**Liquid-cooled asynchronous servo motor**

**Who needs it**
- Builders of printing machines, moulding machines and spindle drives. They want steady torque in a closed machine, without blowing hot air or dust.

**Performance**
- 16 kW: 100 N m continuous at 1,500 rpm, 200 N m peak, 7,500 rpm top speed
- Belt pull of 3 kN at the middle of the shaft end, pulley weight included. Bearings last 30,000 h under it at 1,500 rpm.
- Position feedback of at least 1 million steps a turn, and a winding temperature signal

**Room and mass**
- Behind the mounting face: 500 mm long and 300 mm wide, 240 mm above the shaft axis and 150 mm below
- 100 kg at most, lifted on one crane hook

**What it connects to**
- Machine face: flange A350 to DIN 42948, with a 250 mm pilot 5 mm high and four 18 mm holes on a 300 mm circle. The bolts go in from the motor side.
- Pulley or clamping hub: plain shaft end 42 k6 x 110 mm, M16 centre thread
- Drive: three phases, 380 V, from a DC bus of up to 750 V; 40 A continuous, 80 A peak
- Supply cable: M32 glands, direction selectable in 90° steps
- Feedback cable: nine-pin plug, 5 V, RS-422
- Cooling unit: water with corrosion inhibitor, 8 l/min at 40 °C, 3 bar at most; G1/4 hose couplings from behind

**Environment**
- Machine halls with splashing coolant and oil mist; IP65

**Business**
- 2,000 a year
- Works cost below 1,500 euros
- We are an electrical machine builder with machining, sheet metal, moulding, winding, heat treatment and paint. Foundries, forges, extruders, stampers, board makers and catalogue suppliers are within reach.

The designer's answer:

**What the shaft and the water must carry**

100 N m at 1,500 rpm is 100 x 157 rad/s = 15.7 kW. I expect about 2.9 kW of loss. At 8 l/min the water warms by 2,900 / (0.133 x 4,180) = 5 K, so the flow is ample. The difficulty is getting heat from the copper into it.

The belt pulls 55 mm ahead of the mounting face. With the front bearing centred 33.5 mm behind that face and 297.5 mm between bearings, the front one carries 3 x 386 / 297.5 = 3.9 kN. Half the rotor's weight makes it 4.0 kN.

**How much iron**

The stator is 200 mm outside, 125 mm inside and 180 mm long. Continuous torque asks for a gap shear of 100 / (2π x 0.0625² x 0.18) = 23 kPa, which suits a water-cooled machine. Each turn has four 1.06 mm wires, 3.53 mm² in all, so 35 A gives 9.9 A/mm².

A 140 mm stack would need about 12.7 A/mm² in the same slots, and 65% more heat per millimetre of slot. The brief leaves room for the longer stack, so I keep it.

Both packs are M400-50A sheet with the main sizes of a standard section, bought stacked, which spares us a stamping press. The rotor comes with its cage of 99.7% aluminium already cast in. Its 28 bars are skewed by one stator slot, and the air gap is 0.5 mm.

**A jacket that comes out of a die**

A separate sleeve round a plain housing needs a second long tube and two large sliding seals. A cast jacket needs a long core that must be cleaned out of the water passages. I choose one extrusion in aluminium 6063-T6 with eight channels, each about 47 x 9 mm. The die is paid for over 2,000 housings a year.

An extrusion can't turn the water round. The webs are therefore milled back 12 mm at alternate ends, and the water takes two branches of four passes, over and under the stator. The shields close the ends and their M10 screws sit in the uncut webs. Open corners in the section leave about 18.5 mm from each flange bolt's axis to the housing, so bolt and key pass from behind.

One 200 mm bore, machined in one holding and honed, takes the stator and both shields. The stator is shrunk in with 0.18 mm. Aluminium outgrows steel by 0.0023 mm/K on this diameter, so a housing that runs dry loses that grip after about 78 K. Two 8 mm pins then hold the stack. At peak torque one alone sees 200 / 0.1 = 2 kN, or 40 MPa in shear.

**Iron shields**

An aluminium shield would save mass that the brief doesn't ask for, and its 110 mm bearing seat would outgrow the bearing by about 0.08 mm over 60 K. Sand-cast iron follows the bearing and suits this volume. It asks for draft, cored hollows and stock on the turned faces.

The price is at the spigots. They are 0.02 mm tight when cold, but a housing 25 K warmer has grown about 0.065 mm more than the iron. Screw friction then keeps the shields in place: four M10 screws at about 25 kN each hold 10 kN at a friction of 0.1, while peak torque, weight and the rear bearing's load ask for under 4 kN.

**Shaft and bearings**

The front bearing is a 6310. With a dynamic rating near 62 kN it lasts (62 / 4.0)³ million turns, about 41,000 h at 1,500 rpm. A 6309, near 53 kN, gives about 26,000 h and misses the target. A 6208 serves the rear, which sees about 1 kN.

The C45 shaft has its highest nominal stress where the 42 mm end begins: 3,000 x 55 N mm gives 23 MPa in bending, and 200 N m gives 14 MPa in torsion. The front retaining ring's groove, 47 mm across, has sharper corners and nearly the same bending: 3,000 x 75 N mm gives 22 MPa. Both are low for C45, even with a notch factor of 4 for such a groove: 4 x √(23² + 3 x 14²) = 134 MPa, against a bending fatigue limit near 250 MPa. The rotor is shrunk on with 0.08 mm and no key. Even 5 MPa of contact pressure, at a friction of 0.1, would hold over 450 N m. At top speed the core would have to run some 90 K hotter than the shaft before the fit fell to that.

The rear bearing locates the shaft, clamped by an inner cap. If the front one did, every 50 K of shaft heating would move the encoder magnet by about 0.2 mm. Here that growth goes forward, where the front bearing slides against a 400 N wave spring.

**Keeping the water out of the winding**

A 2 mm FKM gasket lies in a 1.6 mm recess at each end of the housing, so metal contact sets a 20% squeeze. Behind it an O-ring on the spigot guards the winding, and a weep groove between the two lets a leak drip outside. At 3 bar the whole ring between the bore and the recess pushes with at most 3.7 kN, under 1 kN a screw.

Two nickel-plated brass adapters take the hose couplings, so repeated fitting wears them and not the iron. Plugs at the top and bottom vent and drain the jacket.

The shaft seal runs at π x 0.05 x 125 = 20 m/s without oil, so it has PTFE-faced lips rated for 30 m/s.

**Position without a second pair of bearings**

An encoder with its own bearings and coupling costs more and adds parts that wear at 7,500 rpm. I put a magnet in a brass hub on the shaft's tail and a 21-bit sensor on a board, whose face is 2.5 mm from the magnet. A steel lid screens it. A six-wire harness runs to the nine-pin socket in a die-cast cover.

**Terminals that turn**

Six 6 mm² leads and the thermistor pair run from the rear winding head along a trough in the bore and up a 24 mm duct, lined with silicone. They end on a phenolic board with six studs and on a sensor strip. The die-cast box stands on a square of four M6 screws, 72 mm apart, so it turns in 90° steps; the thermistor wires don't have the slack for that yet. They are drawn about 85 mm long from duct to strip and must be lengthened, as the opposite corner is 98 mm away in a straight line.

The earth stud screws straight into bare housing metal. A toothed washer bonds the steel plate, a strap the box, and serrated washers the lid.

**Assembly and service**

1. Wind and impregnate the stator, heat the housing and slide the stator in against its key pin.
2. Build core, balancing rings, cap and bearings on the shaft, and screw the cap to the rear shield.
3. Lower the rotor in with that shield, then fit the flange shield, wave spring, cover and seal.
4. Fit the water fittings and pressure-test.
5. Fit the plate, box and terminals, and last the encoder.

The encoder opens with four screws, and two notches take a screwdriver to pry its cover off. The stud nuts and the lower earth nut need a deep socket.

**Check against the brief**

- 100 N m continuous, 200 N m peak: to be tested. I estimate 140 °C in the winding heads and 195 °C in the cage; there has been no heat run.
- 7,500 rpm: to be tested for balance, grease and seal. At full belt pull the front bearing's life falls there to about 8,000 h.
- 30,000 h at 1,500 rpm: fatigue life met by calculation, about 41,000 h; grease life to be tested.
- 40 A and 80 A: estimated at 35 A and 70 A; to be tested, as is the insulation on a 750 V bus.
- 1 million steps: the sensor gives 2.1 million; accuracy to be tested. Temperature signal: met, by a thermistor in the rear head.
- Room: met, at 433 mm behind the face, 260 mm wide, 212 mm above the axis and 130 mm below.
- 100 kg: met by estimate, about 88 kg. One hook: open until the trial lift below, with an eye rated for 230 kg. The eye stands ahead of the centre of mass, which lies under the terminal box, so the rear end hangs low. The lifting instructions therefore add a second sling from the same hook, round the rear shield's hub, so that 88 kg doesn't tip towards the hands that guide it. Before release a trial lift must show that the motor hangs level and that the sling, which leans forward, clears the terminal box and the coolant fittings.
- Flange, shaft end, G1/4, M32 and nine-pin plug: met, with a 250 x 5 mm pilot, four 18 mm holes on 300 mm, and 42 k6 x 110 mm with M16. 90° steps: not met until the thermistor wires are longer. 5 V and RS-422: planned on the harness's six wires, to be tested with the drive.
- Cooling at 8 l/min and 3 bar: to be tested. The water wets cast iron, so the inhibitor is essential.
- IP65: to be tested. The lid gasket has only about 2 mm of sealing width inside each screw. Both gaskets of the box are still specified as closed-cell EPDM foam, which swells in oil; they must change to nitrile foam, which withstands it.
- 1,500 euros: not costed; supplier prices and shop hours must be added up before release. The extruded jacket, bought lamination packs, bearingless encoder and one gasket shape for both ends serve it.

Some sharp inside corners remain. Those in the castings need radii before patterns and dies are cut; those in the shaft are its ring grooves, which the notch factor above covers. Thick places in the encoder cover and terminal box may be porous, and first castings should be cut open there.

design.py (build123d, millimetres) builds the pieces and their assembly, and ends with product, the parts list, where each made piece names the folder of its shop programs. Its other words: bodies: what moves as one, the first standing still; joins: how the copies of a body hold; joints: a tree, each at 0 in the pose drawn; cables: drawn only; order: each copy with the way it comes from, and how far; show: about six seconds of the product at work; stands: false if it is held, hung or bolted down; mounted: what a wall, door or bench holds; yearly: how many are made in a year; spec: the ratings, loads, sizes and flows of such a product; drives: what moves each axis; tools: tool points with their payload. Part 1 of 3:

FILE: design.py
"""Liquid-cooled asynchronous servo motor, frame 132, flange B5: 16 kW, 100 N m at 1,500 rpm, 7,500 rpm top.

Round pieces are built about z, which is the shaft's direction, with y up. Stations (Z_...) are measured along the
shaft from the flange face; angles about the shaft run from the far side (0) over the top (90) to the near side (180).
"""

import math

from build123d import *


# ---------------------------------------------------------------- stations along the shaft
Z_HOUSING_FRONT = -46
HOUSING_L = 268
Z_HOUSING_REAR = Z_HOUSING_FRONT - HOUSING_L
STACK_L = 180  # 360 sheets of 0.5
Z_STACK_FRONT = -82
Z_STACK_REAR = Z_STACK_FRONT - STACK_L
Z_FRONT_BEARING = -20  # its front face
Z_REAR_BEARING = -322  # its front face
Z_BOX, Z_EYE, Z_PLATE_FRONT = -240, -124, -82
Z_DUCT, Z_BOARD, Z_EARTH_STUD = -270, -248, -207
Z_KEY_PIN, Z_LOCK_PIN = -106, -91

# ---------------------------------------------------------------- fits and threads
LEAD_IN = 1  # chamfer on seats and spigots
SLIP, WIDE_SLIP = 0.03, 0.08  # a cover's spigot is so much under its bore; the wider from 80 up
SHIELD_OVER = 0.02  # n6 in H7: a shield has no play, and its screws draw it home
JOURNAL_OVER = 0.012  # k5 and k6
SEAT_OVER = 0.016  # the middle of H7
ROTOR_SHRINK, STATOR_SHRINK = 0.08, 0.18
DOWEL_GRIP, DOWEL_PLAY, REAM_STOCK = 0.02, 0.2, 0.2  # ISO 2338: pressed into one piece, and free in the other
PITCH = {2.5: 0.45, 3: 0.5, 4: 0.7, 5: 0.8, 6: 1, 10: 1.5, 16: 2}
TAP_DRILL = {2.5: 2.05, 3: 2.5, 4: 3.3, 5: 4.2, 6: 5, 10: 8.5, 16: 14}
CLEARANCE = {3: 3.4, 4: 4.5, 5: 5.5, 6: 6.6, 10: 11}
COUNTERBORE = {4: 7.5, 5: 9.5, 6: 11, 10: 17.5}
COUNTERSINK, COUNTERSUNK_HEAD = {5: 11.4, 6: 13.6}, {5: 11.2, 6: 13.44}  # ISO 10642
G14_D, G14_PITCH, G14_DRILL = 13.157, 1.337, 11.8  # G1/4, ISO 228
FINE = 1.5  # pitch of the M16, M32 and M36 ports
BONDED_SEAL_T = 1  # under each screw whose hole leads inside
CAST_DRAFT, CORE_DRAFT = 1, 2

# ---------------------------------------------------------------- housing
HOUSING_W, HOUSING_CORNER_D = 256, 282
FINS, FIN_PITCH, FIN_GAP, FIN_H, FIN_EDGE_R = 15, 12, 5, 7.5, 1.5
NOTCH = (FINS * FIN_PITCH - FIN_GAP) / 2  # the corners are open, for the key of the flange bolts
NOTCH_R, LAND_W = 4, 55
BORE_D, BORE_LEAD_L = 200, 2  # one bore for the stator and both shields
STATOR_PIN_D, STATOR_PIN_L = 8, 32
CHANNELS, CHANNEL_R, CHANNEL_W = 8, 109.5, 9
CHANNEL_FROM = 12.5  # degrees from the middle of a web
CHANNEL_TO = 360 / CHANNELS - CHANNEL_FROM
CROSSOVER_DEPTH = 12
TIE_R, TIE_DEPTH = 110, 23  # the M10 screws of the shields
FRONT_TIES, REAR_TIES = (0, 90, 180, 270), (45, 135, 225, 315)
DOWEL_D, DOWEL_L, DOWEL_OUT = 5, 20, 10.5  # it finds its hole before the spigot grips
DOWEL_TURN = 6.5  # degrees from the first screw of each shield
FRONT_DOWEL, REAR_DOWEL = FRONT_TIES[0] + DOWEL_TURN, REAR_TIES[0] + DOWEL_TURN
WEEP_W, WEEP_DEPTH = 3, 2.8  # through the last screw's hole of each shield
DUCT_D, SLEEVE_D, SLEEVE_WALL, SLEEVE_L = 24, 23.8, 1.5, 25
TROUGH_D, TROUGH_R, TROUGH_FROM = 32, 93, 18  # room to feed the leads from the rear into the duct
TROUGH_TO = Z_DUCT - Z_HOUSING_REAR + DUCT_D / 2
PLATE_SCREWS = [(Z_BOX + along, across) for along in (-55, 55) for across in (-12, 12)]
PLATE_SCREW_DEPTH, EYE_DEPTH = 14, 19
FIN_SCREW_AT, FIN_SCREW_SPOT_D, FIN_SCREW_SUNK, FIN_SCREW_DEPTH = (Z_BOX + 4, -5 * FIN_PITCH), 9, 1.5, 14  # on a fin under the box's near edge
JACKET_GASKET_D, JACKET_GASKET_T, JACKET_GASKET_ROOM = 235, 2, 1.6
JACKET_GASKET_ID, JACKET_RECESS_D = BORE_D + 2, JACKET_GASKET_D + 1

# ---------------------------------------------------------------- both shields
SHIELD_D, SHIELD_HOLLOW_D, SHIELD_FILLET = 240, 186, 5
SPIGOT_L, SPIGOT_LEAD_L = 15, 1.5
SPIGOT_GROOVE_D, SPIGOT_GROOVE_W, SPIGOT_GROOVE_AT = 196.8, 2.65, 7.5  # O-ring 194 x 2
RIB_T, RIB_FILLET = 10, 3

# ---------------------------------------------------------------- front shield: flange A350 to DIN 42948
FLANGE_W, FLANGE_T, FLANGE_CORNER_D, FLANGE_CORNER_R = 260, 15, 342, 20
PILOT_D, PILOT_H, FLANGE_PCD, FLANGE_HOLE, FLANGE_BOLTS = 250, 5, 300, 18, (45, 135, 225, 315)
AXIS_H = FLANGE_W / 2
RECESS_D, RECESS_FLOOR_D, RECESS_DEPTH = 238, 222, 12
FRONT_WEB_T, FRONT_RIBS, FRONT_RIB_H = 12, 8, 8
FRONT_HUB_D, FRONT_HUB_TAPER, FRONT_HUB_END = 138, 12, -48
NECK_RIB_R, NECK_RIB_T, NECK_RIB_SPREAD = 130, 11, 8.5
FRONT_TIE_SEAT = -FLANGE_T
COVER_D, COVER_FACE, COVER_HOLE_D = 138, -3, 53
COVER_SCREW_R, COVER_SCREWS, COVER_SCREW_DEPTH = 62, (45, 135, 225, 315), 13
COVER_GROOVE_D, COVER_GROOVE_W, COVER_GROOVE_DEPTH = 113.5, 2, 1.15  # O-ring 110 x 1.5, stretched onto the inner wall
SEAL_OD, SEAL_W, SEAL_LIP_T, SEAL_GRIP = 72, 8, 2, 0.25  # 50 x 72 x 8 to DIN 3760
WAVE_OD, WAVE_ID, WAVE_T, WAVE_H = 109, 93, 1, 4  # free height 6

# ---------------------------------------------------------------- bearings and circlips
FRONT_BEARING = dict(bore=50, outside=110, width=27, ball=19.05, balls=8)  # 6310-Z/C3: 40,000 h under 3 kN at 1,500 rpm
REAR_BEARING = dict(bore=40, outside=80, width=18, ball=12.3, balls=9)  # 6208-2Z/C3
FRONT_CLIP = dict(groove=47, slot=2.15, t=2, lug=6.9, back=5.1, gap=7)  # DIN 471 50 x 2
REAR_CLIP = dict(groove=37.5, slot=1.85, t=1.75, lug=6, back=4.4, gap=5.6)  # DIN 471 40 x 1.75
Z_FRONT_SHOULDER = Z_FRONT_BEARING - FRONT_BEARING["width"]
Z_REAR_SHOULDER = Z_REAR_BEARING - REAR_BEARING["width"]

# ---------------------------------------------------------------- rear shield, from its joint face
REAR_L, REAR_EDGE_R, REAR_WEB_T = 36, 3, 12
REAR_HUB_D, REAR_HUB_L = 106, 76
REAR_HUB_FACE = -5  # inside, under the bearing cap
REAR_BEARING_FLOOR = Z_REAR_SHOULDER - Z_HOUSING_REAR
REAR_CAVITY_D, REAR_PASSAGE_D, REAR_PARTITION_T = 70, 40, 10
ENCODER_SEAT = -62
HOOD_SPIGOT_D, HOOD_SPIGOT_L = 86, 7
HOOD_GROOVE_D, HOOD_GROOVE_W, HOOD_GROOVE_AT = 83, 2.65, 1.5
EAR_R, REAR_TIE_SEAT = 18, -14
SCALLOP_R, SCALLOP_FLARE = 11, 30  # the open pockets round the screw heads
PAD_W, PAD_L, PAD_R, PAD_HOLE_AT, PAD_HOLE_DEPTH = 25, 24, 122, -27, 10  # outer earthing point, M5
CAP_D, CAP_T, CAP_HOLE_D, CAP_NIP = 136, 8, 49, 0.2  # the nip outlasts the bearing's 0.12 on width
CAP_SCREW_R, CAP_SCREWS, CAP_SCREW_SEAT, CAP_BOSS_W, REAR_RIB_H = 61, (45, 135, 225, 315), -27, 16, 11
CAP_DOWEL_R, CAP_DOWEL_ANGLE = 47, 90
PRY_NOTCHES, PRY_W, PRY_DEPTH, PRY_TO_R = (62, 242), 8, 2, 43.5  # under the encoder cover's rim
PORT_R, PORTS = 94, (195, 345)
PORT_D, PORT_THREAD_L, PORT_DEPTH, PORT_BOSS_D, PORT_BOSS_H = 36, 11, 15, 46, 9
FEED_R, FEED_D, FEED_DEPTH = 109, 8, 22.5
VENT_AT, VENT_SEAT_R, VENT_SPOT_D, VENT_THREAD_L, VENT_DEPTH = -24, 119, 20, 9, 14
VENT_AND_DRAIN = (90, 270)
VENT_WAY_R, VENT_WAY_D = 107.5, 4
ADAPTER_D, ADAPTER_L, ADAPTER_STUD_L = 46, 22, 10
ADAPTER_CHAMBER_D, ADAPTER_CHAMBER_L, ADAPTER_THREAD_L = 28, 6, 12
ADAPTER_RELIEF_D, ADAPTER_RELIEF_W = 33.6, 3.15
ADAPTER_PIN_R, ADAPTER_PIN_D, ADAPTER_PIN_DEPTH = 17, 4, 5  # for a pin spanner
PORT_GROOVE_ID, PORT_GROOVE_OD, PORT_GROOVE_DEPTH = 37.5, 43.5, 1.5
COPPER_RING_D, COPPER_RING_T = 18, 1.5
COUPLING_HEX, COUPLING_HEX_L, COUPLING_SLEEVE_D, COUPLING_L, COUPLING_BORE = 19, 9, 20, 24, 7.5

# ---------------------------------------------------------------- stator
STATOR_BORE, AIR_GAP = 125, 0.5
SLOTS, TOOTH_W, SLOT_MOUTH, SLOT_LIP_R, SLOT_FROM_R, SLOT_TO_R, SLOT_CHAMFER = 36, 5.4, 3, 63.5, 64.5, 83, 2
SLOT_ANGLE = 360 / SLOTS
WELD_GROOVES, WELD_GROOVE_W, WELD_GROOVE_DEPTH = 6, 8, 2
KEYWAY_W, KEYWAY_DEPTH, LOCK_POCKET_L = 8.1, 4.5, 8.5
LINER_T, LINER_PLAY, LINER_CUFF = 0.5, 0.05, 4
WEDGE_LEG, FILM_PLAY = 5, 0.02  # the wedge is a cap of the same film, whose legs lap the liner
HEAD_FROM, HEAD_TO, HEAD_INNER_R, HEAD_OUTER_R, HEAD_ROUND = 7, 40, 70, 89, 8  # the heads, from the stack, 5 clear of the shields
THERMISTOR_D, THERMISTOR_L, Z_THERMISTOR = 3, 8, -276

# ---------------------------------------------------------------- rotor
ROTOR_D = STATOR_BORE - 2 * AIR_GAP
ROTOR_BORE = 58
BARS, BAR_INNER_R, BAR_INNER_W, BAR_OUTER_W, BAR_ROOF, BAR_BRIDGE = 28, 41, 2.5, 6.6, 1.8, 1
SKEW = SLOT_ANGLE
END_RING_OD, END_RING_ID, END_RING_T, END_RING_DRAFT = 123, 70, 14, 4
BLADES, BLADE_R, BLADE_W, BLADE_T, BLADE_L = 14, 53.5, 13, 3, 14
BALANCE_D, BALANCE_T, BALANCE_HUB_D, BALANCE_HUB_L, BALANCE_HOLES, BALANCE_HOLE_R = 88, 10, 66, 15, 12, 37.5
BALANCE_L = BALANCE_HUB_L + BALANCE_T

# ---------------------------------------------------------------- shaft: end 42 k6 x 110, centre hole DIN 332 D M16
SHAFT_D, SHAFT_END_L, SHAFT_FILLET = 42, 110, 0.8
CENTRE_THREAD_L, CENTRE_DRILL_L, CENTRE_CONE_D = 36, 42, 19.5
COLLAR_D, REAR_SHOULDER_D, TAIL_D = 64, 48, 30
Z_COLLAR = Z_STACK_FRONT + BALANCE_L  # its rear face
Z_SEAT_END, Z_REAR_JOURNAL_END, Z_TAIL = -291, -347, -378
CAP_STOP_D, Z_CAP_STOP = 57, -308.5  # keeps the loose bearing cap within reach of its screws
TAIL_CENTRE_D = 8

# ---------------------------------------------------------------- encoder, from its seat rearward
Z_ENCODER = Z_HOUSING_REAR + ENCODER_SEAT
ENCODER_D, ENCODER_CHAMBER_D, ENCODER_FLOOR_T, ENCODER_FLOOR_HOLE = 60, 42, 2, 38
PCB_D, PCB_T, PCB_AT, PCB_PLAY, PCB_HOLE = 57, 1.6, 14.5, 0.1, 3.2
ENCODER_SCREW_R, ENCODER_SCREWS = 24.5, (60, 180, 300)
ENCODER_DOWEL_D, ENCODER_DOWEL_L = 3, 8
ENCODER_LID_H, ENCODER_LID_T = 8, 2
HEADER_AT, HEADER_L, HEADER_W, HEADER_H, HEADER_PINS, HEADER_PITCH = 11, 14, 4.5, 6, 6, 2
PLUG_GRIP = 0.04
WINDOW_L, WINDOW_W, WINDOW_R = 20, 9, 3.5
HUB_D, HUB_SLEEVE_L, HUB_DISC_T, HUB_NOSE_D, HUB_NOSE_L, HUB_SCREW_R = 36, 4, 3, 13.5, 7, 10
HUB_SCREWS, HUB_SCREW_DEPTH = (0, 120, 240), 7
MAGNET_D, MAGNET_T, MAGNET_PLAY = 10, 3, 0.1

# ---------------------------------------------------------------- encoder cover and feedback socket
Z_HOOD = Z_HOUSING_REAR - REAR_HUB_L
HOOD_D, HOOD_L, HOOD_EDGE_R = 93, 43, 3
HOOD_WALL, HOOD_END_T, HOOD_POST_D = 4, 3, 9
HOOD_SCREW_R, HOOD_SCREWS, HOOD_SCREW_SEAT, HOOD_SCREW_DEPTH = 37, (45, 135, 225, 315), 37.5, 10
SOCKET_ANGLE, SOCKET_AT, SOCKET_PAD_W, SOCKET_SEAT_R = 112, 22, 23, 51
PAD_POCKET_R, PAD_POCKET_L, PAD_POCKET_W, PAD_POCKET_DEPTH = 47.5, 18, 3.6, 10
SOCKET_D, SOCKET_H, SOCKET_THREAD_D, SOCKET_THREAD_L, SOCKET_INSERT_D = 20, 11, 16, 9, 11

# ---------------------------------------------------------------- plate, eye and terminal box
PLATE_L, PLATE_W, PLATE_T, PLATE_CORNER_R = Z_PLATE_FRONT - Z_HOUSING_REAR, 96, 8, 3
PLATE_H = AXIS_H + HOUSING_W / 2  # its underside above the floor
LEAD_SEAL_T, LEAD_SEAL_ROOM, SEAL_PAD_TO = 3, 2.4, 15
SEAL_LOOP_R, SEAL_LOOP_L, SEAL_LOOP_W, SEAL_LOOP_GROOVE_W = 19.5, 52, 4, 6
LEAD_D, LEAD_CIRCLE_R, LEAD_BEND_R, SENSOR_HOLE_D, SENSOR_WIRE_D = 4.4, 7.5, 15, 3, 1.3
LEAD_ANGLES = (60, 0, 300, 120, 180, 240)  # round the duct: U1 V1 W1, then U2 V2 W2
LEAD_LAYS = (120, 150, 240, 120, 210, 240)  # the way each runs from under the duct to the rear head
EYE_OD, EYE_ID, EYE_CENTRE_H, EYE_NECK_D, EYE_COLLAR_D, EYE_SHANK_L = 42, 27, 36, 20, 23, 25
EYE_BLEND_R, EYE_BOSS_D, EYE_BOSS_H = 14, 9, 17
BOX_GASKET_T, BOX_GASKET_ROOM, LID_GASKET_T, LID_GASKET_ROOM = 3, 2, 4, 2.6  # the feet of box and lid set the room
BOX_PILOT_D, BOX_PILOT_PLAY, BOX_PILOT_DEPTH = 12, 0.3, 1.5  # the box's four feet stand in counterbores
SPOT_D, SPOT_DEPTH = 13, 0.5  # under sealing and earthing washers
BOX_H, BOX_FOOT_W, BOX_TOP_W, BOX_CORNER_R, BOX_RIM_W, BOX_RIM_T = 57, 147, 158, 7, 165, 3
BOX_WALL, BOX_FLOOR_T, BOX_OPENING_D, BOX_SCREW_AT = 3, 4, 80, 36
LID_SCREW_AT, LID_SCREW_DEPTH, BOX_POST_R = 72, 11, 5
ENTRY_D, ENTRY_Y, ENTRY_H, ENTRY_PAD_W, ENTRY_FACE = 32, 33, 29, 46, 80.5  # M32 x 1.5
ENTRY_SPOT_D = 49  # takes a gland of 42 across flats
EARTH_AT, EARTH_BOSS_D, EARTH_BOSS_H, EARTH_DEPTH = (-54, 52), 12, 18, 12  # like the strip, clear of the board however the box is turned
EARTH_STUD_L, EARTH_STUD_IN, EARTH_LUG_ANGLE = 40, 12, 105
STRIP_AT, STRIP_BOSS_D, STRIP_BOSS_H, STRIP_DEPTH = (-53, -52), 7, 14, 8.5
STRIP_POLES, STRIP_PITCH, STRIP_W, STRIP_H, STRIP_WEB_T, STRIP_WIRE_H = 4, 8, 16.5, 13, 2.5, 3.4
LID_RIM_W, LID_RIM_T, LID_W, LID_H, LID_WALL, LID_DRAFT, LID_EDGE_R = 161, 3.5, 153, 13, 2.5, 6, 2
LID_BOSS_D, LID_BOSS_H, LID_SCREW_SEAT, LID_WASHER_T = 16, 14, 8.4, 0.6
LID_GASKET_W, LID_FOOT_L, LID_FOOT_W, LID_FOOT_OUT = 6, 10, 3.4, 5.4  # a foot stands outboard of each screw
LID_SCREW_R = math.hypot(LID_SCREW_AT, LID_SCREW_AT)
BOX_FLOOR_H = PLATE_H + PLATE_T + BOX_GASKET_ROOM
NAMEPLATE_L, NAMEPLATE_W, NAMEPLATE_T = 90, 36, 0.5  # on the far wall

# ---------------------------------------------------------------- terminal board
BOARD_L, BOARD_W, BOARD_T, BOARD_LEG_H, BOARD_LEG_D, BOARD_SCREW_SEAT = 70, 44, 9, 24, 14, 28
STUD_PITCH, STUD_ROW, STUD_POCKET_AF, STUD_POCKET_DEPTH = 24, 13, 10.2, 4.5
BARRIER_T, BARRIER_H, BOARD_COLLAR_D, BOARD_COLLAR_H = 3, 10, 14, 4
BOARD_TOP = BOARD_LEG_H + BOARD_T
STUD_XS = (-STUD_PITCH, 0, STUD_PITCH)
LINK_W, LINK_T = 12, 1.5
NUT_H, WASHER_T, LOCK_WASHER_T, SPRING_WASHER_T = 5.2, 1.6, 0.7, 0.5
LUG_W, LUG_T, LUG_NECK_L, LUG_TUBE_D, LUG_TUBE_L = 10, 1.7, 3.8, 5.5, 8
LUG_REACH, ANGLED_LUG_REACH, LUG_BEND_R = 18, 14, 1.5  # from the stud to the straight lug's mouth, and to the angled one's barrel

UP = (Align.CENTER, Align.CENTER, Align.MIN)
DOWN = (Align.CENTER, Align.CENTER, Align.MAX)


# ================================================================ helpers
def tan(degrees):
    return math.tan(math.radians(degrees))


def polar(r, degrees):
    return r * math.cos(math.radians(degrees)), r * math.sin(math.radians(degrees))


def around(r, angles, z=0, from_below=False):
    """Places on a circle about z; from below, their z points down."""
    return [Location((*polar(r, a), z), (180 * from_below, 0, 0)) for a in angles]


def radial(r, angle, z):
    """A place on a round side, its z pointing outward."""
    return Rot(0, 0, angle) * Pos(r, 0, z) * Rot(0, 90, 0)


def outline(points, plane=Plane.XY):
    """A face from corners (x, y) or (x, y, corner radius)."""
    with BuildSketch() as sketch:
        Polygon(*[p[:2] for p in points], align=None)
        for x, y, radius in (p for p in points if len(p) == 3):
            fillet(sketch.vertices().sort_by_distance((x, y, 0))[0], radius)
    return plane * sketch.sketch


def turned(points):
    """The half section (radius, z) of a round piece."""
    return outline(points, Plane.XZ)


def hole(d, depth):
    Cylinder(d / 2, depth, align=DOWN, mode=Mode.SUBTRACT)


def drilled_hole(d, depth):
    """It ends in the drill's point."""
    hole(d, depth)
    with Locations((0, 0, -depth)):
        Cone(0, d / 2, d / 2 / tan(59), align=DOWN, mode=Mode.SUBTRACT)


def drill_depth(d, depth):
    return depth + 2.5 * PITCH[d]


def tapped_hole(d, depth):
    hole(d, depth)
    hole(TAP_DRILL[d], drill_depth(d, depth))


def reamed_hole(d, depth):
    """A dowel's seat: it is pressed in as far as the reamer went."""
    hole(d - DOWEL_GRIP, depth)
    hole(d - REAM_STOCK, depth + 1)


def countersunk_hole(d, depth):
    hole(CLEARANCE[d], depth)
    Cone(CLEARANCE[d] / 2, COUNTERSINK[d] / 2, (COUNTERSINK[d] - CLEARANCE[d]) / 2, align=DOWN, mode=Mode.SUBTRACT)


def arc_slot(start, end):
    """A coolant channel's section between two angles."""
    with BuildSketch() as sketch:
        with BuildLine(mode=Mode.PRIVATE) as middle:
            CenterArc((0, 0), CHANNEL_R, start, end - start)
        SlotArc(middle.edges()[0], CHANNEL_W)
    return sketch.sketch


def symmetric(half):
    """A face about the x axis, from the corners of its upper half."""
    return outline([*[(x, -y) for x, y in half], *half[::-1]])


# ================================================================ housing
def fin_gaps():
    """Each gap between fins: the side's angle, its offset from the middle of that side, and the height of its floor."""
    gaps = []
    for side in (0, 90, 180, 270):
        for k in range(FINS - 1):
            offset = (k - (FINS - 2) / 2) * FIN_PITCH
            tip = min(HOUSING_W / 2, math.sqrt((HOUSING_CORNER_D / 2) ** 2 - (abs(offset) + FIN_GAP / 2) ** 2))
            if side != 90 or abs(offset) > LAND_W / 2:
                gaps.append((side, offset, tip - FIN_H))
    return gaps


def housing_section(bore):
    channel = arc_slot(CHANNEL_FROM, CHANNEL_TO)
    with BuildSketch() as section:
        Rectangle(HOUSING_W, HOUSING_W)
        Circle(HOUSING_CORNER_D / 2, mode=Mode.INTERSECT)
        with GridLocations(2 * NOTCH + HOUSING_W, 2 * NOTCH + HOUSING_W, 2, 2):
            RectangleRounded(HOUSING_W, HOUSING_W, NOTCH_R, mode=Mode.SUBTRACT)
        with Locations(*[Rot(0, 0, side) * Pos(floor + 2 * FIN_H, offset) for side, offset, floor in fin_gaps()]):
            SlotOverall(4 * FIN_H, FIN_GAP, mode=Mode.SUBTRACT)
        on_flat = lambda v: max(abs(v.X), abs(v.Y)) > HOUSING_W / 2 - 0.01
        on_round = lambda v: math.hypot(v.X, v.Y) > HOUSING_CORNER_D / 2 - 0.01
        fillet([v for v in section.vertices() if on_flat(v) != on_round(v)], FIN_EDGE_R)
        with PolarLocations(0, CHANNELS // 2):
            add(channel, mode=Mode.SUBTRACT)
            add(channel, rotation=-CHANNEL_FROM - CHANNEL_TO, mode=Mode.SUBTRACT)
        Circle(bore / 2, mode=Mode.SUBTRACT)
    return section.sketch


def on_land(station, across=0, sunk=0):
    """A place on the housing's top, its z pointing up."""
    return Location((across, HOUSING_W / 2 - sunk, station - Z_HOUSING_REAR), (-90, 0, 0))


def make_housing():
    """Extruded water jacket, from its rear face. Its webs are cut back at alternate ends: two branches of four passes."""
    section = housing_section(BORE_D)
    rear_crossover, front_crossover = arc_slot(-CHANNEL_FROM - 1, CHANNEL_FROM + 1), arc_slot(CHANNEL_TO - 1, 91 - CHANNEL_TO)
    with BuildPart() as housing:
        extrude(section, amount=HOUSING_L)
        with Locations(Pos(0, 0, HOUSING_L), Rot(180, 0, 0)):
            hole(JACKET_RECESS_D, JACKET_GASKET_ROOM)  # the shields seat on the metal round the gaskets
            with Locations((0, 0, -JACKET_GASKET_ROOM)):
                Cone(BORE_D / 2, BORE_D / 2 + LEAD_IN, BORE_LEAD_L, align=DOWN, mode=Mode.SUBTRACT)
        for crossover, z in ((rear_crossover, 0), (front_crossover, HOUSING_L - CROSSOVER_DEPTH)):
            with BuildSketch(Plane.XY.offset(z)):
                with PolarLocations(0, CHANNELS // 2):
                    add(crossover)
            extrude(amount=CROSSOVER_DEPTH, mode=Mode.SUBTRACT)
        with Locations(*around(TIE_R, FRONT_TIES, HOUSING_L), *around(TIE_R, REAR_TIES, 0, from_below=True)):
            tapped_hole(10, TIE_DEPTH)
        with Locations(*around(TIE_R, [FRONT_DOWEL], HOUSING_L), *around(TIE_R, [REAR_DOWEL], 0, from_below=True)):
            reamed_hole(DOWEL_D, DOWEL_L - DOWEL_OUT)
        with Locations(*[Rot(0, 0, ties[-1]) * Pos(TIE_R, 0, z) for ties, z in ((FRONT_TIES, HOUSING_L), (REAR_TIES, 0))]):
            Box(HOUSING_W - BORE_D, WEEP_W, 2 * WEEP_DEPTH, mode=Mode.SUBTRACT)  # what passes a gasket drips out, short of the spigot's O-ring
        with Locations((0, TROUGH_R, TROUGH_TO)):
            hole(TROUGH_D, TROUGH_TO - TROUGH_FROM)
        with Locations(on_land(Z_DUCT)):
            hole(DUCT_D, HOUSING_W / 4)
        with Locations(on_land(Z_KEY_PIN), on_land(Z_LOCK_PIN)):
            hole(STATOR_PIN_D - DOWEL_GRIP, HOUSING_W / 4)
        with Locations(*[on_land(*at) for at in PLATE_SCREWS], on_land(Z_EARTH_STUD)):
            tapped_hole(6, PLATE_SCREW_DEPTH)
        with Locations(on_land(Z_EYE)):
            tapped_hole(10, EYE_DEPTH)
        with Locations(on_land(*FIN_SCREW_AT, FIN_SCREW_SUNK)):
            Cylinder(FIN_SCREW_SPOT_D / 2, 2 * FIN_SCREW_SUNK, align=UP, mode=Mode.SUBTRACT)
            tapped_hole(4, FIN_SCREW_DEPTH)
    return housing.part


def make_jacket_gasket():
    """The same at both ends: a window over each pair of channels that is joined there, and a hole that grips the dowel."""
    window = arc_slot(CHANNEL_FROM, 90 - CHANNEL_FROM)
    with BuildPart() as gasket:
        with BuildSketch():
            Circle(JACKET_GASKET_D / 2)
            Circle(JACKET_GASKET_ID / 2, mode=Mode.SUBTRACT)
            with PolarLocations(0, len(FRONT_TIES)):
                add(window, mode=Mode.SUBTRACT)
            with PolarLocations(TIE_R, len(FRONT_TIES)):
                Circle(CLEARANCE[10] / 2, mode=Mode.SUBTRACT)
            with Locations(polar(TIE_R, DOWEL_TURN)):
                Circle((DOWEL_D - DOWEL_PLAY) / 2, mode=Mode.SUBTRACT)
        extrude(amount=JACKET_GASKET_T)
    return gasket.part


def make_duct_sleeve():
    """Keeps the leads off the duct's wall and its lower edge; from its top."""
    with BuildPart() as sleeve:
        Cylinder(SLEEVE_D / 2, SLEEVE_L, align=DOWN)
        hole(SLEEVE_D - 2 * SLEEVE_WALL, SLEEVE_L)
    return sleeve.part


# ================================================================ shields
def joint_profile(face, way):
    """A shield's spigot, from its root to its tip; way: the direction of the housing."""
    spigot, tip = (BORE_D + SHIELD_OVER) / 2, face + way * SPIGOT_L
    return [(spigot, face), (spigot, tip - way * SPIGOT_LEAD_L), (spigot - LEAD_IN, tip)]


def spigot_groove(face, way):
    """The stations of both walls of a spigot's O-ring groove."""
    return face + way * SPIGOT_GROOVE_AT, face + way * (SPIGOT_GROOVE_AT + SPIGOT_GROOVE_W)


def spigot_groove_section(face, way):
    first, second = spigot_groove(face, way)
    return turned([(SPIGOT_GROOVE_D / 2, first), (BORE_D / 2 + 1, first), (BORE_D / 2 + 1, second), (SPIGOT_GROOVE_D / 2, second)])


def web_rib(start, web, height):
    """A rib along x, from radius start into the rim, standing on a web at z = web."""
    way, crest, foot = math.copysign(1, height), RIB_T / 2 - abs(height) * tan(3 * CORE_DRAFT), RIB_T / 2 + 2 * RIB_FILLET
    half = [(foot, web - way), (foot, web), (RIB_T / 2, web, RIB_FILLET), (crest, web + height, RIB_FILLET / 2)]
    section = outline([*half, *[(-p[0], *p[1:]) for p in half[::-1]]], Plane.YZ.offset(start))
    with BuildPart() as rib:
        extrude(section, amount=SHIELD_HOLLOW_D / 2 + SHIELD_FILLET - start, dir=(1, 0, 0))
    return rib.part


def flange_outline(stock=0):
    with BuildSketch() as sketch:
        Rectangle(FLANGE_W + 2 * stock, FLANGE_W + 2 * stock)
        Circle(FLANGE_CORNER_D / 2 + stock, mode=Mode.INTERSECT)
        fillet(sketch.vertices(), FLANGE_CORNER_R + stock)
    return sketch.sketch


def front_ribs(end):
    """A pair of ribs at each corner of the neck, down to z = end, and the ribs between hub and rim."""
    rib = web_rib(FRONT_HUB_D / 2 - SHIELD_FILLET, -RECESS_DEPTH - FRONT_WEB_T, -FRONT_RIB_H)
    with BuildPart() as ribs:
        with BuildSketch(Plane.XY.offset(-FLANGE_T)):
            for spread in (-NECK_RIB_SPREAD, NECK_RIB_SPREAD):
                with PolarLocations(NECK_RIB_R - NECK_RIB_T, 4, 45 + spread):
                    SlotOverall(2 * NECK_RIB_T, NECK_RIB_T)
        extrude(amount=end + FLANGE_T, taper=CAST_DRAFT)
        with PolarLocations(0, FRONT_RIBS):
            add(rib)
    return ribs.part


def front_hollow_profile(tip, hub_end):
    """The cast room for the winding head, from the spigot's tip to the hub's end."""
    web = -RECESS_DEPTH - FRONT_WEB_T
    return [
        (SHIELD_HOLLOW_D / 2 + (web - tip) * tan(CORE_DRAFT), tip),
        (SHIELD_HOLLOW_D / 2, web, SHIELD_FILLET),
        (FRONT_HUB_D / 2, web, SHIELD_FILLET),
        (FRONT_HUB_D / 2 - (web - hub_end) * tan(FRONT_HUB_TAPER), hub_end),
    ]


def front_neck_profile(end):
    foot = SHIELD_D / 2 + (-FLANGE_T - Z_HOUSING_FRONT) * tan(CAST_DRAFT)
    return [(foot + SHIELD_FILLET, -FLANGE_T), (foot, -FLANGE_T, 3), (foot + (end + FLANGE_T) * tan(CAST_DRAFT), end)]


def front_face_profile():
    """The turned front, from the bearing bore to the flange face."""
    bore = (FRONT_BEARING["outside"] + SEAT_OVER) / 2
    return [
        (bore + LEAD_IN, FRONT_HUB_END),
        (bore, FRONT_HUB_END + LEAD_IN),
        (bore, -RECESS_DEPTH - LEAD_IN / 2),
        (bore + LEAD_IN / 2, -RECESS_DEPTH),
        (RECESS_FLOOR_D / 2, -RECESS_DEPTH),
        (RECESS_D / 2, 0),
        (RECESS_D / 2, PILOT_H),
        (PILOT_D / 2 - LEAD_IN, PILOT_H),
        (PILOT_D / 2, PILOT_H - LEAD_IN),
        (PILOT_D / 2, 0),
    ]


def make_front_shield():
    """Flange shield, from the flange face."""
    neck = front_neck_profile(Z_HOUSING_FRONT)
    section = turned([*front_face_profile(), (neck[0][0], 0), *neck, *joint_profile(Z_HOUSING_FRONT, -1), *front_hollow_profile(Z_HOUSING_FRONT - SPIGOT_L, FRONT_HUB_END)])
    plate, ribs, groove = flange_outline(), front_ribs(Z_HOUSING_FRONT), spigot_groove_section(Z_HOUSING_FRONT, -1)
    with BuildPart() as shield:
        add(ribs)
        revolve(section, Axis.Z)
        revolve(groove, Axis.Z, mode=Mode.SUBTRACT)
        with BuildSketch():
            add(plate)
            Circle(SHIELD_D / 2 + 1, mode=Mode.SUBTRACT)
        extrude(amount=-FLANGE_T)
        with Locations(*around(FLANGE_PCD / 2, FLANGE_BOLTS)):
            hole(FLANGE_HOLE, FLANGE_T)
        with Locations(*around(TIE_R, FRONT_TIES, PILOT_H)):
            hole(COUNTERBORE[10], PILOT_H - FRONT_TIE_SEAT)
            hole(CLEARANCE[10], PILOT_H - Z_HOUSING_FRONT)
        with Locations(*around(TIE_R, [FRONT_DOWEL], Z_HOUSING_FRONT, from_below=True)):
            drilled_hole(DOWEL_D + DOWEL_PLAY, DOWEL_OUT + 1)
        with Locations(*around(COVER_SCREW_R, COVER_SCREWS, -RECESS_DEPTH)):
            tapped_hole(5, COVER_SCREW_DEPTH)
    return shield.part


def rear_parting():
    return -REAR_L + REAR_EDGE_R


def rear_bosses(face, hub_face):
    """Ears up to z = face, the side pad, the cap's bosses up to z = hub_face, ribs, and the bosses under the ports."""
    web, parting = -REAR_L + REAR_WEB_T, rear_parting()
    rib = web_rib(CAP_SCREW_R, web, REAR_RIB_H)
    with BuildPart() as bosses:
        with Locations(*around(TIE_R, REAR_TIES, parting)):
            foot = EAR_R - parting * tan(CAST_DRAFT)
            Cone(foot, EAR_R - face * tan(CAST_DRAFT), face - parting, align=UP)
            Cone(foot - REAR_EDGE_R / 2, foot, REAR_EDGE_R, align=DOWN)
        Cylinder(BORE_D / 2, 2 * REAR_L + 1, mode=Mode.SUBTRACT)
        with BuildSketch(Plane.XY.offset(parting)):
            with Locations((-PAD_R + 5, 0)):
                RectangleRounded(10, PAD_W, 2)
        extrude(amount=PAD_L - REAR_EDGE_R, taper=CAST_DRAFT)
        with BuildSketch(Plane.XY.offset(web)):
            with PolarLocations(CAP_SCREW_R - CAP_BOSS_W / 4, len(CAP_SCREWS), CAP_SCREWS[0]):
                SlotCenterToCenter(CAP_BOSS_W / 2, CAP_BOSS_W)
        extrude(amount=hub_face - web, taper=CORE_DRAFT)
        with PolarLocations(0, len(CAP_SCREWS), CAP_SCREWS[0]):
            add(rib)
        with Locations(*around(PORT_R, PORTS, web)):
            Cone(PORT_BOSS_D / 2 + 1, PORT_BOSS_D / 2, PORT_BOSS_H, align=UP)
    return bosses.part


def rear_outer_profile(hub_end, face):
    """The cast outside, from the hub's end to the joint face."""
    parting = rear_parting()
    rim = SHIELD_D / 2 - parting * tan(CAST_DRAFT)
    hub = lambda z: REAR_HUB_D / 2 + (z + REAR_HUB_L) * tan(CAST_DRAFT)
    return [(hub(hub_end), hub_end), (hub(-REAR_L), -REAR_L, SHIELD_FILLET), (rim - REAR_EDGE_R / 2, -REAR_L), (rim, parting), (SHIELD_D / 2 - face * tan(CAST_DRAFT), face)]


def rear_hollow_profile(tip, hub_face):
    """The cast room for the winding head, from the spigot's tip to the hub's inner face."""
    web = -REAR_L + REAR_WEB_T
    return [
        (SHIELD_HOLLOW_D / 2 + (tip - web) * tan(CORE_DRAFT), tip),
        (SHIELD_HOLLOW_D / 2, web, SHIELD_FILLET),
        (REAR_HUB_D / 2 + 1, web, SHIELD_FILLET),
        (REAR_HUB_D / 2 + 1 - (hub_face - web) * tan(CORE_DRAFT), hub_face),
    ]


def rear_bearing_bore_profile():
    bore, partition = (REAR_BEARING["outside"] + SEAT_OVER) / 2, ENCODER_SEAT + REAR_PARTITION_T
    return [
        (bore + LEAD_IN, REAR_HUB_FACE),
        (bore, REAR_HUB_FACE - LEAD_IN),
        (bore, REAR_BEARING_FLOOR),
        (REAR_CAVITY_D / 2, REAR_BEARING_FLOOR),
        (REAR_CAVITY_D / 2, partition),
        (REAR_PASSAGE_D / 2, partition),
        (REAR_PASSAGE_D / 2, ENCODER_SEAT),
    ]


def encoder_seat_profile():
    end = -REAR_HUB_L - HOOD_SPIGOT_L
    return [(ENCODER_D / 2, ENCODER_SEAT), (ENCODER_D / 2, end + LEAD_IN), (ENCODER_D / 2 + LEAD_IN, end)]


def hood_spigot_profile():
    end, spigot = -REAR_HUB_L - HOOD_SPIGOT_L, (HOOD_SPIGOT_D - WIDE_SLIP) / 2
    return [(spigot - LEAD_IN / 2, end), (spigot, end + LEAD_IN), (spigot, -REAR_HUB_L)]


def scallop():
    """The pocket round a screw head on the x axis, which flares out through the rim."""
    apex, reach = TIE_R - SCALLOP_R / math.sin(math.radians(SCALLOP_FLARE)), TIE_R + 2 * EAR_R
    half = (reach - apex) * tan(SCALLOP_FLARE)
    return [(reach, half), (apex, 0, SCALLOP_R), (reach, -half)]


def make_rear_shield():
    """Rear shield with the encoder's hub, from its joint face."""
    section = turned([*rear_outer_profile(-REAR_HUB_L, 0), *joint_profile(0, 1), *rear_hollow_profile(SPIGOT_L, REAR_HUB_FACE), *rear_bearing_bore_profile(), *encoder_seat_profile(), *hood_spigot_profile()])
    bosses, pocket, groove = rear_bosses(0, REAR_HUB_FACE), outline(scallop()), spigot_groove_section(0, 1)
    with BuildPart() as shield:
        add(bosses)
        revolve(section, Axis.Z)
        revolve(groove, Axis.Z, mode=Mode.SUBTRACT)
        with BuildSketch(Plane.XY.offset(-REAR_HUB_L - HOOD_GROOVE_AT)):
            Circle(HOOD_SPIGOT_D / 2 + 1)
            Circle(HOOD_GROOVE_D / 2, mode=Mode.SUBTRACT)
        extrude(amount=-HOOD_GROOVE_W, mode=Mode.SUBTRACT)
        with BuildSketch(Plane.XY.offset(-REAR_HUB_L)):
            with PolarLocations(PRY_TO_R + 2 * PRY_W, len(PRY_NOTCHES), PRY_NOTCHES[0]):
                SlotOverall(4 * PRY_W, PRY_W)
        extrude(amount=PRY_DEPTH, mode=Mode.SUBTRACT)
        with BuildSketch(Plane.XY.offset(REAR_TIE_SEAT)):
            with PolarLocations(0, len(REAR_TIES), REAR_TIES[0]):
                add(pocket)
        extrude(amount=-REAR_L, mode=Mode.SUBTRACT)
        with Locations(*around(TIE_R, REAR_TIES, -REAR_L, from_below=True)):
            hole(CLEARANCE[10], REAR_L)
        with Locations(*around(CAP_SCREW_R, CAP_SCREWS, -REAR_HUB_L, from_below=True)):
            hole(COUNTERBORE[6], REAR_HUB_L + CAP_SCREW_SEAT)
            hole(CLEARANCE[6], REAR_HUB_L)
        with Locations(*around(TIE_R, [REAR_DOWEL])):
            hole(DOWEL_D + DOWEL_PLAY, DOWEL_OUT + 1)
        with Locations(*around(CAP_DOWEL_R, [CAP_DOWEL_ANGLE], REAR_HUB_FACE)):
            hole(DOWEL_D + DOWEL_PLAY, DOWEL_L - CAP_T + 1)
        with Locations(*around(PORT_R, PORTS, -REAR_L, from_below=True)):
            hole(PORT_D, PORT_THREAD_L)
            hole(PORT_D - FINE, PORT_DEPTH)
        with Locations(*around(FEED_R, PORTS)):
            hole(FEED_D, FEED_DEPTH)
        with Locations(*[radial(VENT_SEAT_R, a, VENT_AT) for a in VENT_AND_DRAIN]):
            Cylinder(VENT_SPOT_D / 2, 5, align=UP, mode=Mode.SUBTRACT)
            hole(G14_D, VENT_THREAD_L)
            hole(G14_DRILL, VENT_DEPTH)
        with Locations(*around(VENT_WAY_R, VENT_AND_DRAIN)):
            hole(VENT_WAY_D, -VENT_AT)
        with Locations(radial(PAD_R, 180, PAD_HOLE_AT)):
            tapped_hole(5, PAD_HOLE_DEPTH)
        with Locations(*around(HOOD_SCREW_R, [SOCKET_ANGLE + a for a in HOOD_SCREWS], -REAR_HUB_L - HOOD_SPIGOT_L, from_below=True)):
            tapped_hole(4, HOOD_SCREW_DEPTH)
        with Locations(*around(ENCODER_SCREW_R, [SOCKET_ANGLE + a for a in ENCODER_SCREWS], ENCODER_SEAT, from_below=True)):
            hole(3, REAR_PARTITION_T)
        with Locations(*around(ENCODER_SCREW_R, [SOCKET_ANGLE], ENCODER_SEAT, from_below=True)):
            hole(ENCODER_DOWEL_D + DOWEL_PLAY / 2, ENCODER_DOWEL_L / 2 + 1)
    return shield.part


def bearing_cover_profile():
    """From the bore for the shaft round the front to the bore for the seal; z = 0 seats on the shield."""
    face, tip, spigot = RECESS_DEPTH + COVER_FACE, RECESS_DEPTH + Z_FRONT_BEARING + WAVE_H, (FRONT_BEARING["outside"] - WIDE_SLIP) / 2
    front = [(COVER_HOLE_D / 2, face), (COVER_D / 2 - LEAD_IN / 2, face), (COVER_D / 2, face - LEAD_IN / 2)]
    back = [(COVER_D / 2, 0), (spigot, 0), (spigot, tip + LEAD_IN / 2), (spigot - LEAD_IN / 2, tip)]
    bore = [(SEAL_OD / 2 + LEAD_IN / 2, tip), (SEAL_OD / 2, tip + 1.5 * LEAD_IN), (SEAL_OD / 2, face - SEAL_LIP_T), (COVER_HOLE_D / 2, face - SEAL_LIP_T)]
    return front, back, bore


def make_bearing_cover():
    front, back, bore = bearing_cover_profile()
    section = turned([*front, *back, *bore])
    with BuildPart() as cover:
        revolve(section, Axis.Z)
        with BuildSketch():
            Circle((COVER_GROOVE_D + COVER_GROOVE_W) / 2)
            Circle((COVER_GROOVE_D - COVER_GROOVE_W) / 2, mode=Mode.SUBTRACT)
        extrude(amount=COVER_GROOVE_DEPTH, mode=Mode.SUBTRACT)
        with Locations(*around(COVER_SCREW_R, COVER_SCREWS, front[0][1])):
            countersunk_hole(5, front[0][1])
    return cover.part


def bearing_cap_profile():
    """z = 0 faces the shield; the spigot bears on the outer ring just before the flange does."""
    tip, spigot = Z_REAR_BEARING - Z_HOUSING_REAR - REAR_HUB_FACE - CAP_NIP, (REAR_BEARING["outside"] - WIDE_SLIP) / 2
    front = [(CAP_HOLE_D / 2, CAP_T), (CAP_D / 2 - LEAD_IN, CAP_T), (CAP_D / 2, CAP_T - LEAD_IN)]
    back = [(CAP_D / 2, 0), (spigot, 0), (spigot, tip + LEAD_IN / 2), (spigot - LEAD_IN / 2, tip)]
    bore = [(REAR_CAVITY_D / 2, tip), (REAR_CAVITY_D / 2, 1), (CAP_HOLE_D / 2, 1)]
    return front, back, bore


def make_bearing_cap():
    front, back, bore = bearing_cap_profile()
    section = turned([*front, *back, *bore])
    with BuildPart() as cap:
        revolve(section, Axis.Z)
        with Locations(*around(CAP_SCREW_R, CAP_SCREWS, CAP_T)):
            hole(6, CAP_T)
        with Locations(*around(CAP_DOWEL_R, [CAP_DOWEL_ANGLE], CAP_T)):
            hole(DOWEL_D - DOWEL_GRIP, CAP_T)
    return cap.part


def make_coolant_adapter():
    """G1/4 port on an M36 x 1.5 stud, whose chamber reaches the shield's feed hole; from its shoulder."""
    section = turned([
        (G14_D / 2, ADAPTER_L), (ADAPTER_D / 2 - LEAD_IN, ADAPTER_L), (ADAPTER_D / 2, ADAPTER_L - LEAD_IN), (ADAPTER_D / 2, 0),
        (ADAPTER_RELIEF_D / 2, 0), (ADAPTER_RELIEF_D / 2, -ADAPTER_RELIEF_W), (PORT_D / 2, -ADAPTER_RELIEF_W),
        (PORT_D / 2, -ADAPTER_STUD_L + LEAD_IN), (PORT_D / 2 - LEAD_IN, -ADAPTER_STUD_L),
        (ADAPTER_CHAMBER_D / 2, -ADAPTER_STUD_L), (ADAPTER_CHAMBER_D / 2, ADAPTER_CHAMBER_L - ADAPTER_STUD_L),
        (G14_DRILL / 2, ADAPTER_CHAMBER_L - ADAPTER_STUD_L), (G14_DRILL / 2, ADAPTER_L - ADAPTER_THREAD_L), (G14_D / 2, ADAPTER_L - ADAPTER_THREAD_L),
    ])
    with BuildPart() as adapter:
        revolve(section, Axis.Z)
        with BuildSketch():
            Circle(PORT_GROOVE_OD / 2)
            Circle(PORT_GROOVE_ID / 2, mode=Mode.SUBTRACT)
        extrude(amount=PORT_GROOVE_DEPTH, mode=Mode.SUBTRACT)
        with Locations(*around(ADAPTER_PIN_R, (0, 180), ADAPTER_L)):
            hole(ADAPTER_PIN_D, ADAPTER_PIN_DEPTH)
    return adapter.part


# ================================================================ stator
def slot_corners(start=SLOT_FROM_R):
    """Upper half of a slot along x, from its shoulder to its floor; the teeth have parallel flanks."""
    flank = lambda r: r * tan(SLOT_ANGLE / 2) - TOOTH_W / 2 / math.cos(math.radians(SLOT_ANGLE / 2))
    knee = SLOT_TO_R - SLOT_CHAMFER
    return [(start, flank(start)), (knee, flank(knee)), (SLOT_TO_R, flank(knee) - SLOT_CHAMFER)]


def stator_slot():
    return symmetric([(STATOR_BORE / 2 - 1, SLOT_MOUTH / 2), (SLOT_LIP_R, SLOT_MOUTH / 2), *slot_corners()])


def slot_room(inset, start, end=SLOT_TO_R - SLOT_FROM_R):
    """What lies so far inside a slot's flanks and floor, between two depths behind its shoulder."""
    room = symmetric(slot_corners(STATOR_BORE / 2))
    with BuildSketch() as sketch:
        add(room)
        offset(amount=-inset, kind=Kind.INTERSECTION)
        with Locations((SLOT_FROM_R + LINER_PLAY + (start + end) / 2, 0)):
            Rectangle(end - start, 2 * TOOTH_W, mode=Mode.INTERSECT)
    return sketch.sketch


def inside_films(count):
    """How far from the iron the room inside so many layers of film begins."""
    return LINER_PLAY + count * (LINER_T + FILM_PLAY)


def make_stator_pack():
    """Main sizes of section IEC 132/4.125, the slots sized for 1.8 T in the teeth; 360 sheets welded along six grooves, as one block"""
    slot = stator_slot()
    with BuildPart() as pack:
        with BuildSketch():
            Circle((BORE_D + STATOR_SHRINK) / 2)
            Circle(STATOR_BORE / 2, mode=Mode.SUBTRACT)
            with PolarLocations(BORE_D / 2, WELD_GROOVES):
                RectangleRounded(2 * WELD_GROOVE_DEPTH, WELD_GROOVE_W, 1.5, mode=Mode.SUBTRACT)
            with PolarLocations(0, SLOTS, SLOT_ANGLE / 2):
                add(slot, mode=Mode.SUBTRACT)
        extrude(amount=STACK_L)
        with Locations((0, BORE_D / 2, 0)):  # the keyway runs over the key pin, and its end stops on it
            Box(KEYWAY_W, 2 * KEYWAY_DEPTH, Z_KEY_PIN + STATOR_PIN_D / 2 - Z_STACK_REAR, align=UP, mode=Mode.SUBTRACT)
        with Locations((0, BORE_D / 2, Z_LOCK_PIN - Z_STACK_REAR)):  # the same notch in 17 more sheets takes the lock pin
            Box(KEYWAY_W, 2 * KEYWAY_DEPTH, LOCK_POCKET_L, mode=Mode.SUBTRACT)
    return pack.part


def make_slot_liner():
    """A channel of polyester that reaches the slot's shoulder; built about the motor's axis."""
    outside, inside = slot_room(LINER_PLAY, 0), slot_room(LINER_PLAY + LINER_T, 0)
    with BuildPart() as liner:
        with BuildSketch():
            add(outside)
            add(inside, mode=Mode.SUBTRACT)
        extrude(amount=STACK_L + 2 * LINER_CUFF, dir=(0, 0, 1))
    return liner.part

def make_slot_wedge():
    """A cap over the wires, inside the liner and behind the teeth's lips; built about the motor's axis."""
    outside, inside = slot_room(inside_films(1), 0, WEDGE_LEG), slot_room(inside_films(1) + LINER_T, LINER_T)
    with BuildPart() as wedge:
        with BuildSketch():
            add(outside)
            add(inside, mode=Mode.SUBTRACT)
        extrude(amount=STACK_L + 2 * LINER_CUFF, dir=(0, 0, 1))
    return wedge.part


def make_winding():
    """Four poles in one layer, from the stack's rear face: a bundle of wires in each slot, and two heads, formed and laced with papers between the phases."""
    bundle = [slot_room(inside_films(1), WEDGE_LEG + FILM_PLAY), slot_room(inside_films(2), LINER_T + FILM_PLAY)]
    reach = HEAD_FROM + HEAD_ROUND
    head = [(HEAD_INNER_R, HEAD_FROM), (HEAD_OUTER_R, HEAD_FROM, HEAD_ROUND / 2), (HEAD_OUTER_R, HEAD_TO, HEAD_ROUND), (HEAD_INNER_R, HEAD_TO, HEAD_ROUND)]
    heads = [turned([(r, face + way * z, *radius) for r, z, *radius in head]) for face, way in ((0, -1), (STACK_L, 1))]
    with BuildPart() as winding:
        with BuildSketch(Plane.XY.offset(-reach)):
            with PolarLocations(0, SLOTS, SLOT_ANGLE / 2):
                add(bundle)
        extrude(amount=STACK_L + 2 * reach, dir=(0, 0, 1))
        with Locations(Pos(0, 0, STACK_L + reach), Location((0, 0, -reach), (180, 0, 0))):  # the wires are swept out into the heads
            Cone(SLOT_FROM_R, HEAD_INNER_R + 1, reach - LINER_CUFF, align=DOWN, mode=Mode.SUBTRACT)
        for section in heads:
            revolve(section, Axis.Z)
        with Locations(radial(HEAD_OUTER_R + 1, 90, Z_THERMISTOR - Z_STACK_REAR)):
            hole(THERMISTOR_D + 0.1, THERMISTOR_L + 1)
    return winding.part


def make_thermistor():
    with BuildPart() as bead:
        Cylinder(THERMISTOR_D / 2, THERMISTOR_L, align=DOWN)
        fillet(bead.edges().filter_by(GeomType.CIRCLE), 0.5)
    return bead.part


# ================================================================ rotor
def rotor_bar():
    """Skewed by one stator slot. A thin bridge closes its slot, so that no melt reaches the rim."""
    top = ROTOR_D / 2 - BAR_BRIDGE
    section = symmetric([(BAR_INNER_R, BAR_INNER_W / 2), (top - BAR_ROOF, BAR_OUTER_W / 2), (top, BAR_OUTER_W / 2 - BAR_ROOF)])
    return Solid.extrude_linear_with_rotation(section.face(), (0, 0, 0), (0, 0, STACK_L), SKEW)


def make_rotor_pack():
    """Main sizes of section IEC 132/4.125, with a wider bore; 360 interlocked sheets, skimmed true on the shaft, as one finished block"""
    bar = rotor_bar()
    with BuildPart() as pack:
        Cylinder(ROTOR_D / 2, STACK_L, align=UP)
        Cylinder(ROTOR_BORE / 2, STACK_L, align=UP, mode=Mode.SUBTRACT)
        chamfer(pack.edges().filter_by(GeomType.CIRCLE).sort_by(SortBy.RADIUS)[:2], LEAD_IN)
        with PolarLocations(0, BARS):
            add(bar, mode=Mode.SUBTRACT)
    return pack.part


def end_ring_profile(z, way):
    lean = END_RING_T * tan(END_RING_DRAFT)
    return [(END_RING_ID / 2, z), (END_RING_OD / 2, z), (END_RING_OD / 2 - lean, z + way * END_RING_T), (END_RING_ID / 2 + lean, z + way * END_RING_T)]


def make_cage():
    """Bars, end rings and the blades that stir the inside air, cast in the skewed stack; from the stack's rear face."""
    bar = rotor_bar()
    ends = [(turned(end_ring_profile(z, way)), z + way * END_RING_T, way) for z, way in ((0, -1), (STACK_L, 1))]
    with BuildPart() as cage:
        for ring, face, way in ends:
            revolve(ring, Axis.Z)
            with BuildSketch(Plane.XY.offset(face)):
                with PolarLocations(BLADE_R, BLADES):
                    RectangleRounded(BLADE_W, BLADE_T, 1)
            extrude(amount=way * BLADE_L, taper=CORE_DRAFT)
        with PolarLocations(0, BARS):
            add(bar)
    return cage.part


def balancing_ring_profile():
    """The outside, from the hub's end, which bears on the stack, to the flange's face."""
    hub, rim, edge = BALANCE_HUB_D / 2, BALANCE_D / 2, LEAD_IN / 2
    return [(hub - edge, 0), (hub, edge), (hub, BALANCE_HUB_L, SHAFT_FILLET), (rim - edge, BALANCE_HUB_L), (rim, BALANCE_HUB_L + edge), (rim, BALANCE_L - edge), (rim - edge, BALANCE_L)]


def make_balancing_ring():
    """Its hub reaches through the end ring, and its flange runs inside the blades; the tapped holes take set screws as weights."""
    bore = ROTOR_BORE / 2
    section = turned([*balancing_ring_profile(), (bore + LEAD_IN, BALANCE_L), (bore, BALANCE_L - LEAD_IN), (bore, LEAD_IN), (bore + LEAD_IN, 0)])
    with BuildPart() as ring:
        revolve(section, Axis.Z)
        with Locations((0, 0, BALANCE_L)):
            with PolarLocations(BALANCE_HOLE_R, BALANCE_HOLES):
                hole(5, BALANCE_T)
    return ring.part


def shaft_diameters():
    """Ground sizes: output end, seal track, front journal, rotor seat, rear journal, encoder tail."""
    return (SHAFT_D + JOURNAL_OVER, FRONT_BEARING["bore"] - 0.05, FRONT_BEARING["bore"] + JOURNAL_OVER, ROTOR_BORE + ROTOR_SHRINK, REAR_BEARING["bore"] + JOURNAL_OVER, TAIL_D - SLIP)


def shaft_front_profile(stock=0):
    """From the output end to the collar, without the circlip's groove; stock is left for grinding."""
    end, track, journal = (d / 2 + stock for d in shaft_diameters()[:3])
    groove = Z_FRONT_BEARING + FRONT_CLIP["slot"] / 2
    return [
        (end - LEAD_IN, SHAFT_END_L), (end, SHAFT_END_L - LEAD_IN), (end, 0, SHAFT_FILLET),
        (track - LEAD_IN, 0), (track, -3 * LEAD_IN), (track, groove + 0.5), (journal, groove - 0.5), (journal, Z_FRONT_SHOULDER, SHAFT_FILLET),
        (COLLAR_D / 2, Z_FRONT_SHOULDER),
    ]


def shaft_rear_profile(stock=0):
    """From the encoder's tail to the collar, without the circlip's groove."""
    seat, journal, tail = (d / 2 + stock for d in shaft_diameters()[3:])
    return [
        (tail - LEAD_IN / 2, Z_TAIL), (tail, Z_TAIL + LEAD_IN / 2), (tail, Z_REAR_JOURNAL_END, SHAFT_FILLET),
        (journal - LEAD_IN, Z_REAR_JOURNAL_END), (journal, Z_REAR_JOURNAL_END + LEAD_IN), (journal, Z_REAR_BEARING, SHAFT_FILLET),
        (REAR_SHOULDER_D / 2, Z_REAR_BEARING), (REAR_SHOULDER_D / 2, Z_CAP_STOP, SHAFT_FILLET),
        (CAP_STOP_D / 2 - LEAD_IN, Z_CAP_STOP), (CAP_STOP_D / 2, Z_CAP_STOP + LEAD_IN), (CAP_STOP_D / 2, Z_SEAT_END),
        (seat, Z_SEAT_END + 2 * LEAD_IN), (seat, Z_COLLAR, SHAFT_FILLET), (COLLAR_D / 2, Z_COLLAR),
    ]


def shaft_grooves():
    """Diameter, rear edge and width of each circlip's groove."""
    return [(FRONT_CLIP["groove"], Z_FRONT_BEARING, FRONT_CLIP["slot"]), (REAR_CLIP["groove"], Z_REAR_SHOULDER - REAR_CLIP["slot"], REAR_CLIP["slot"])]
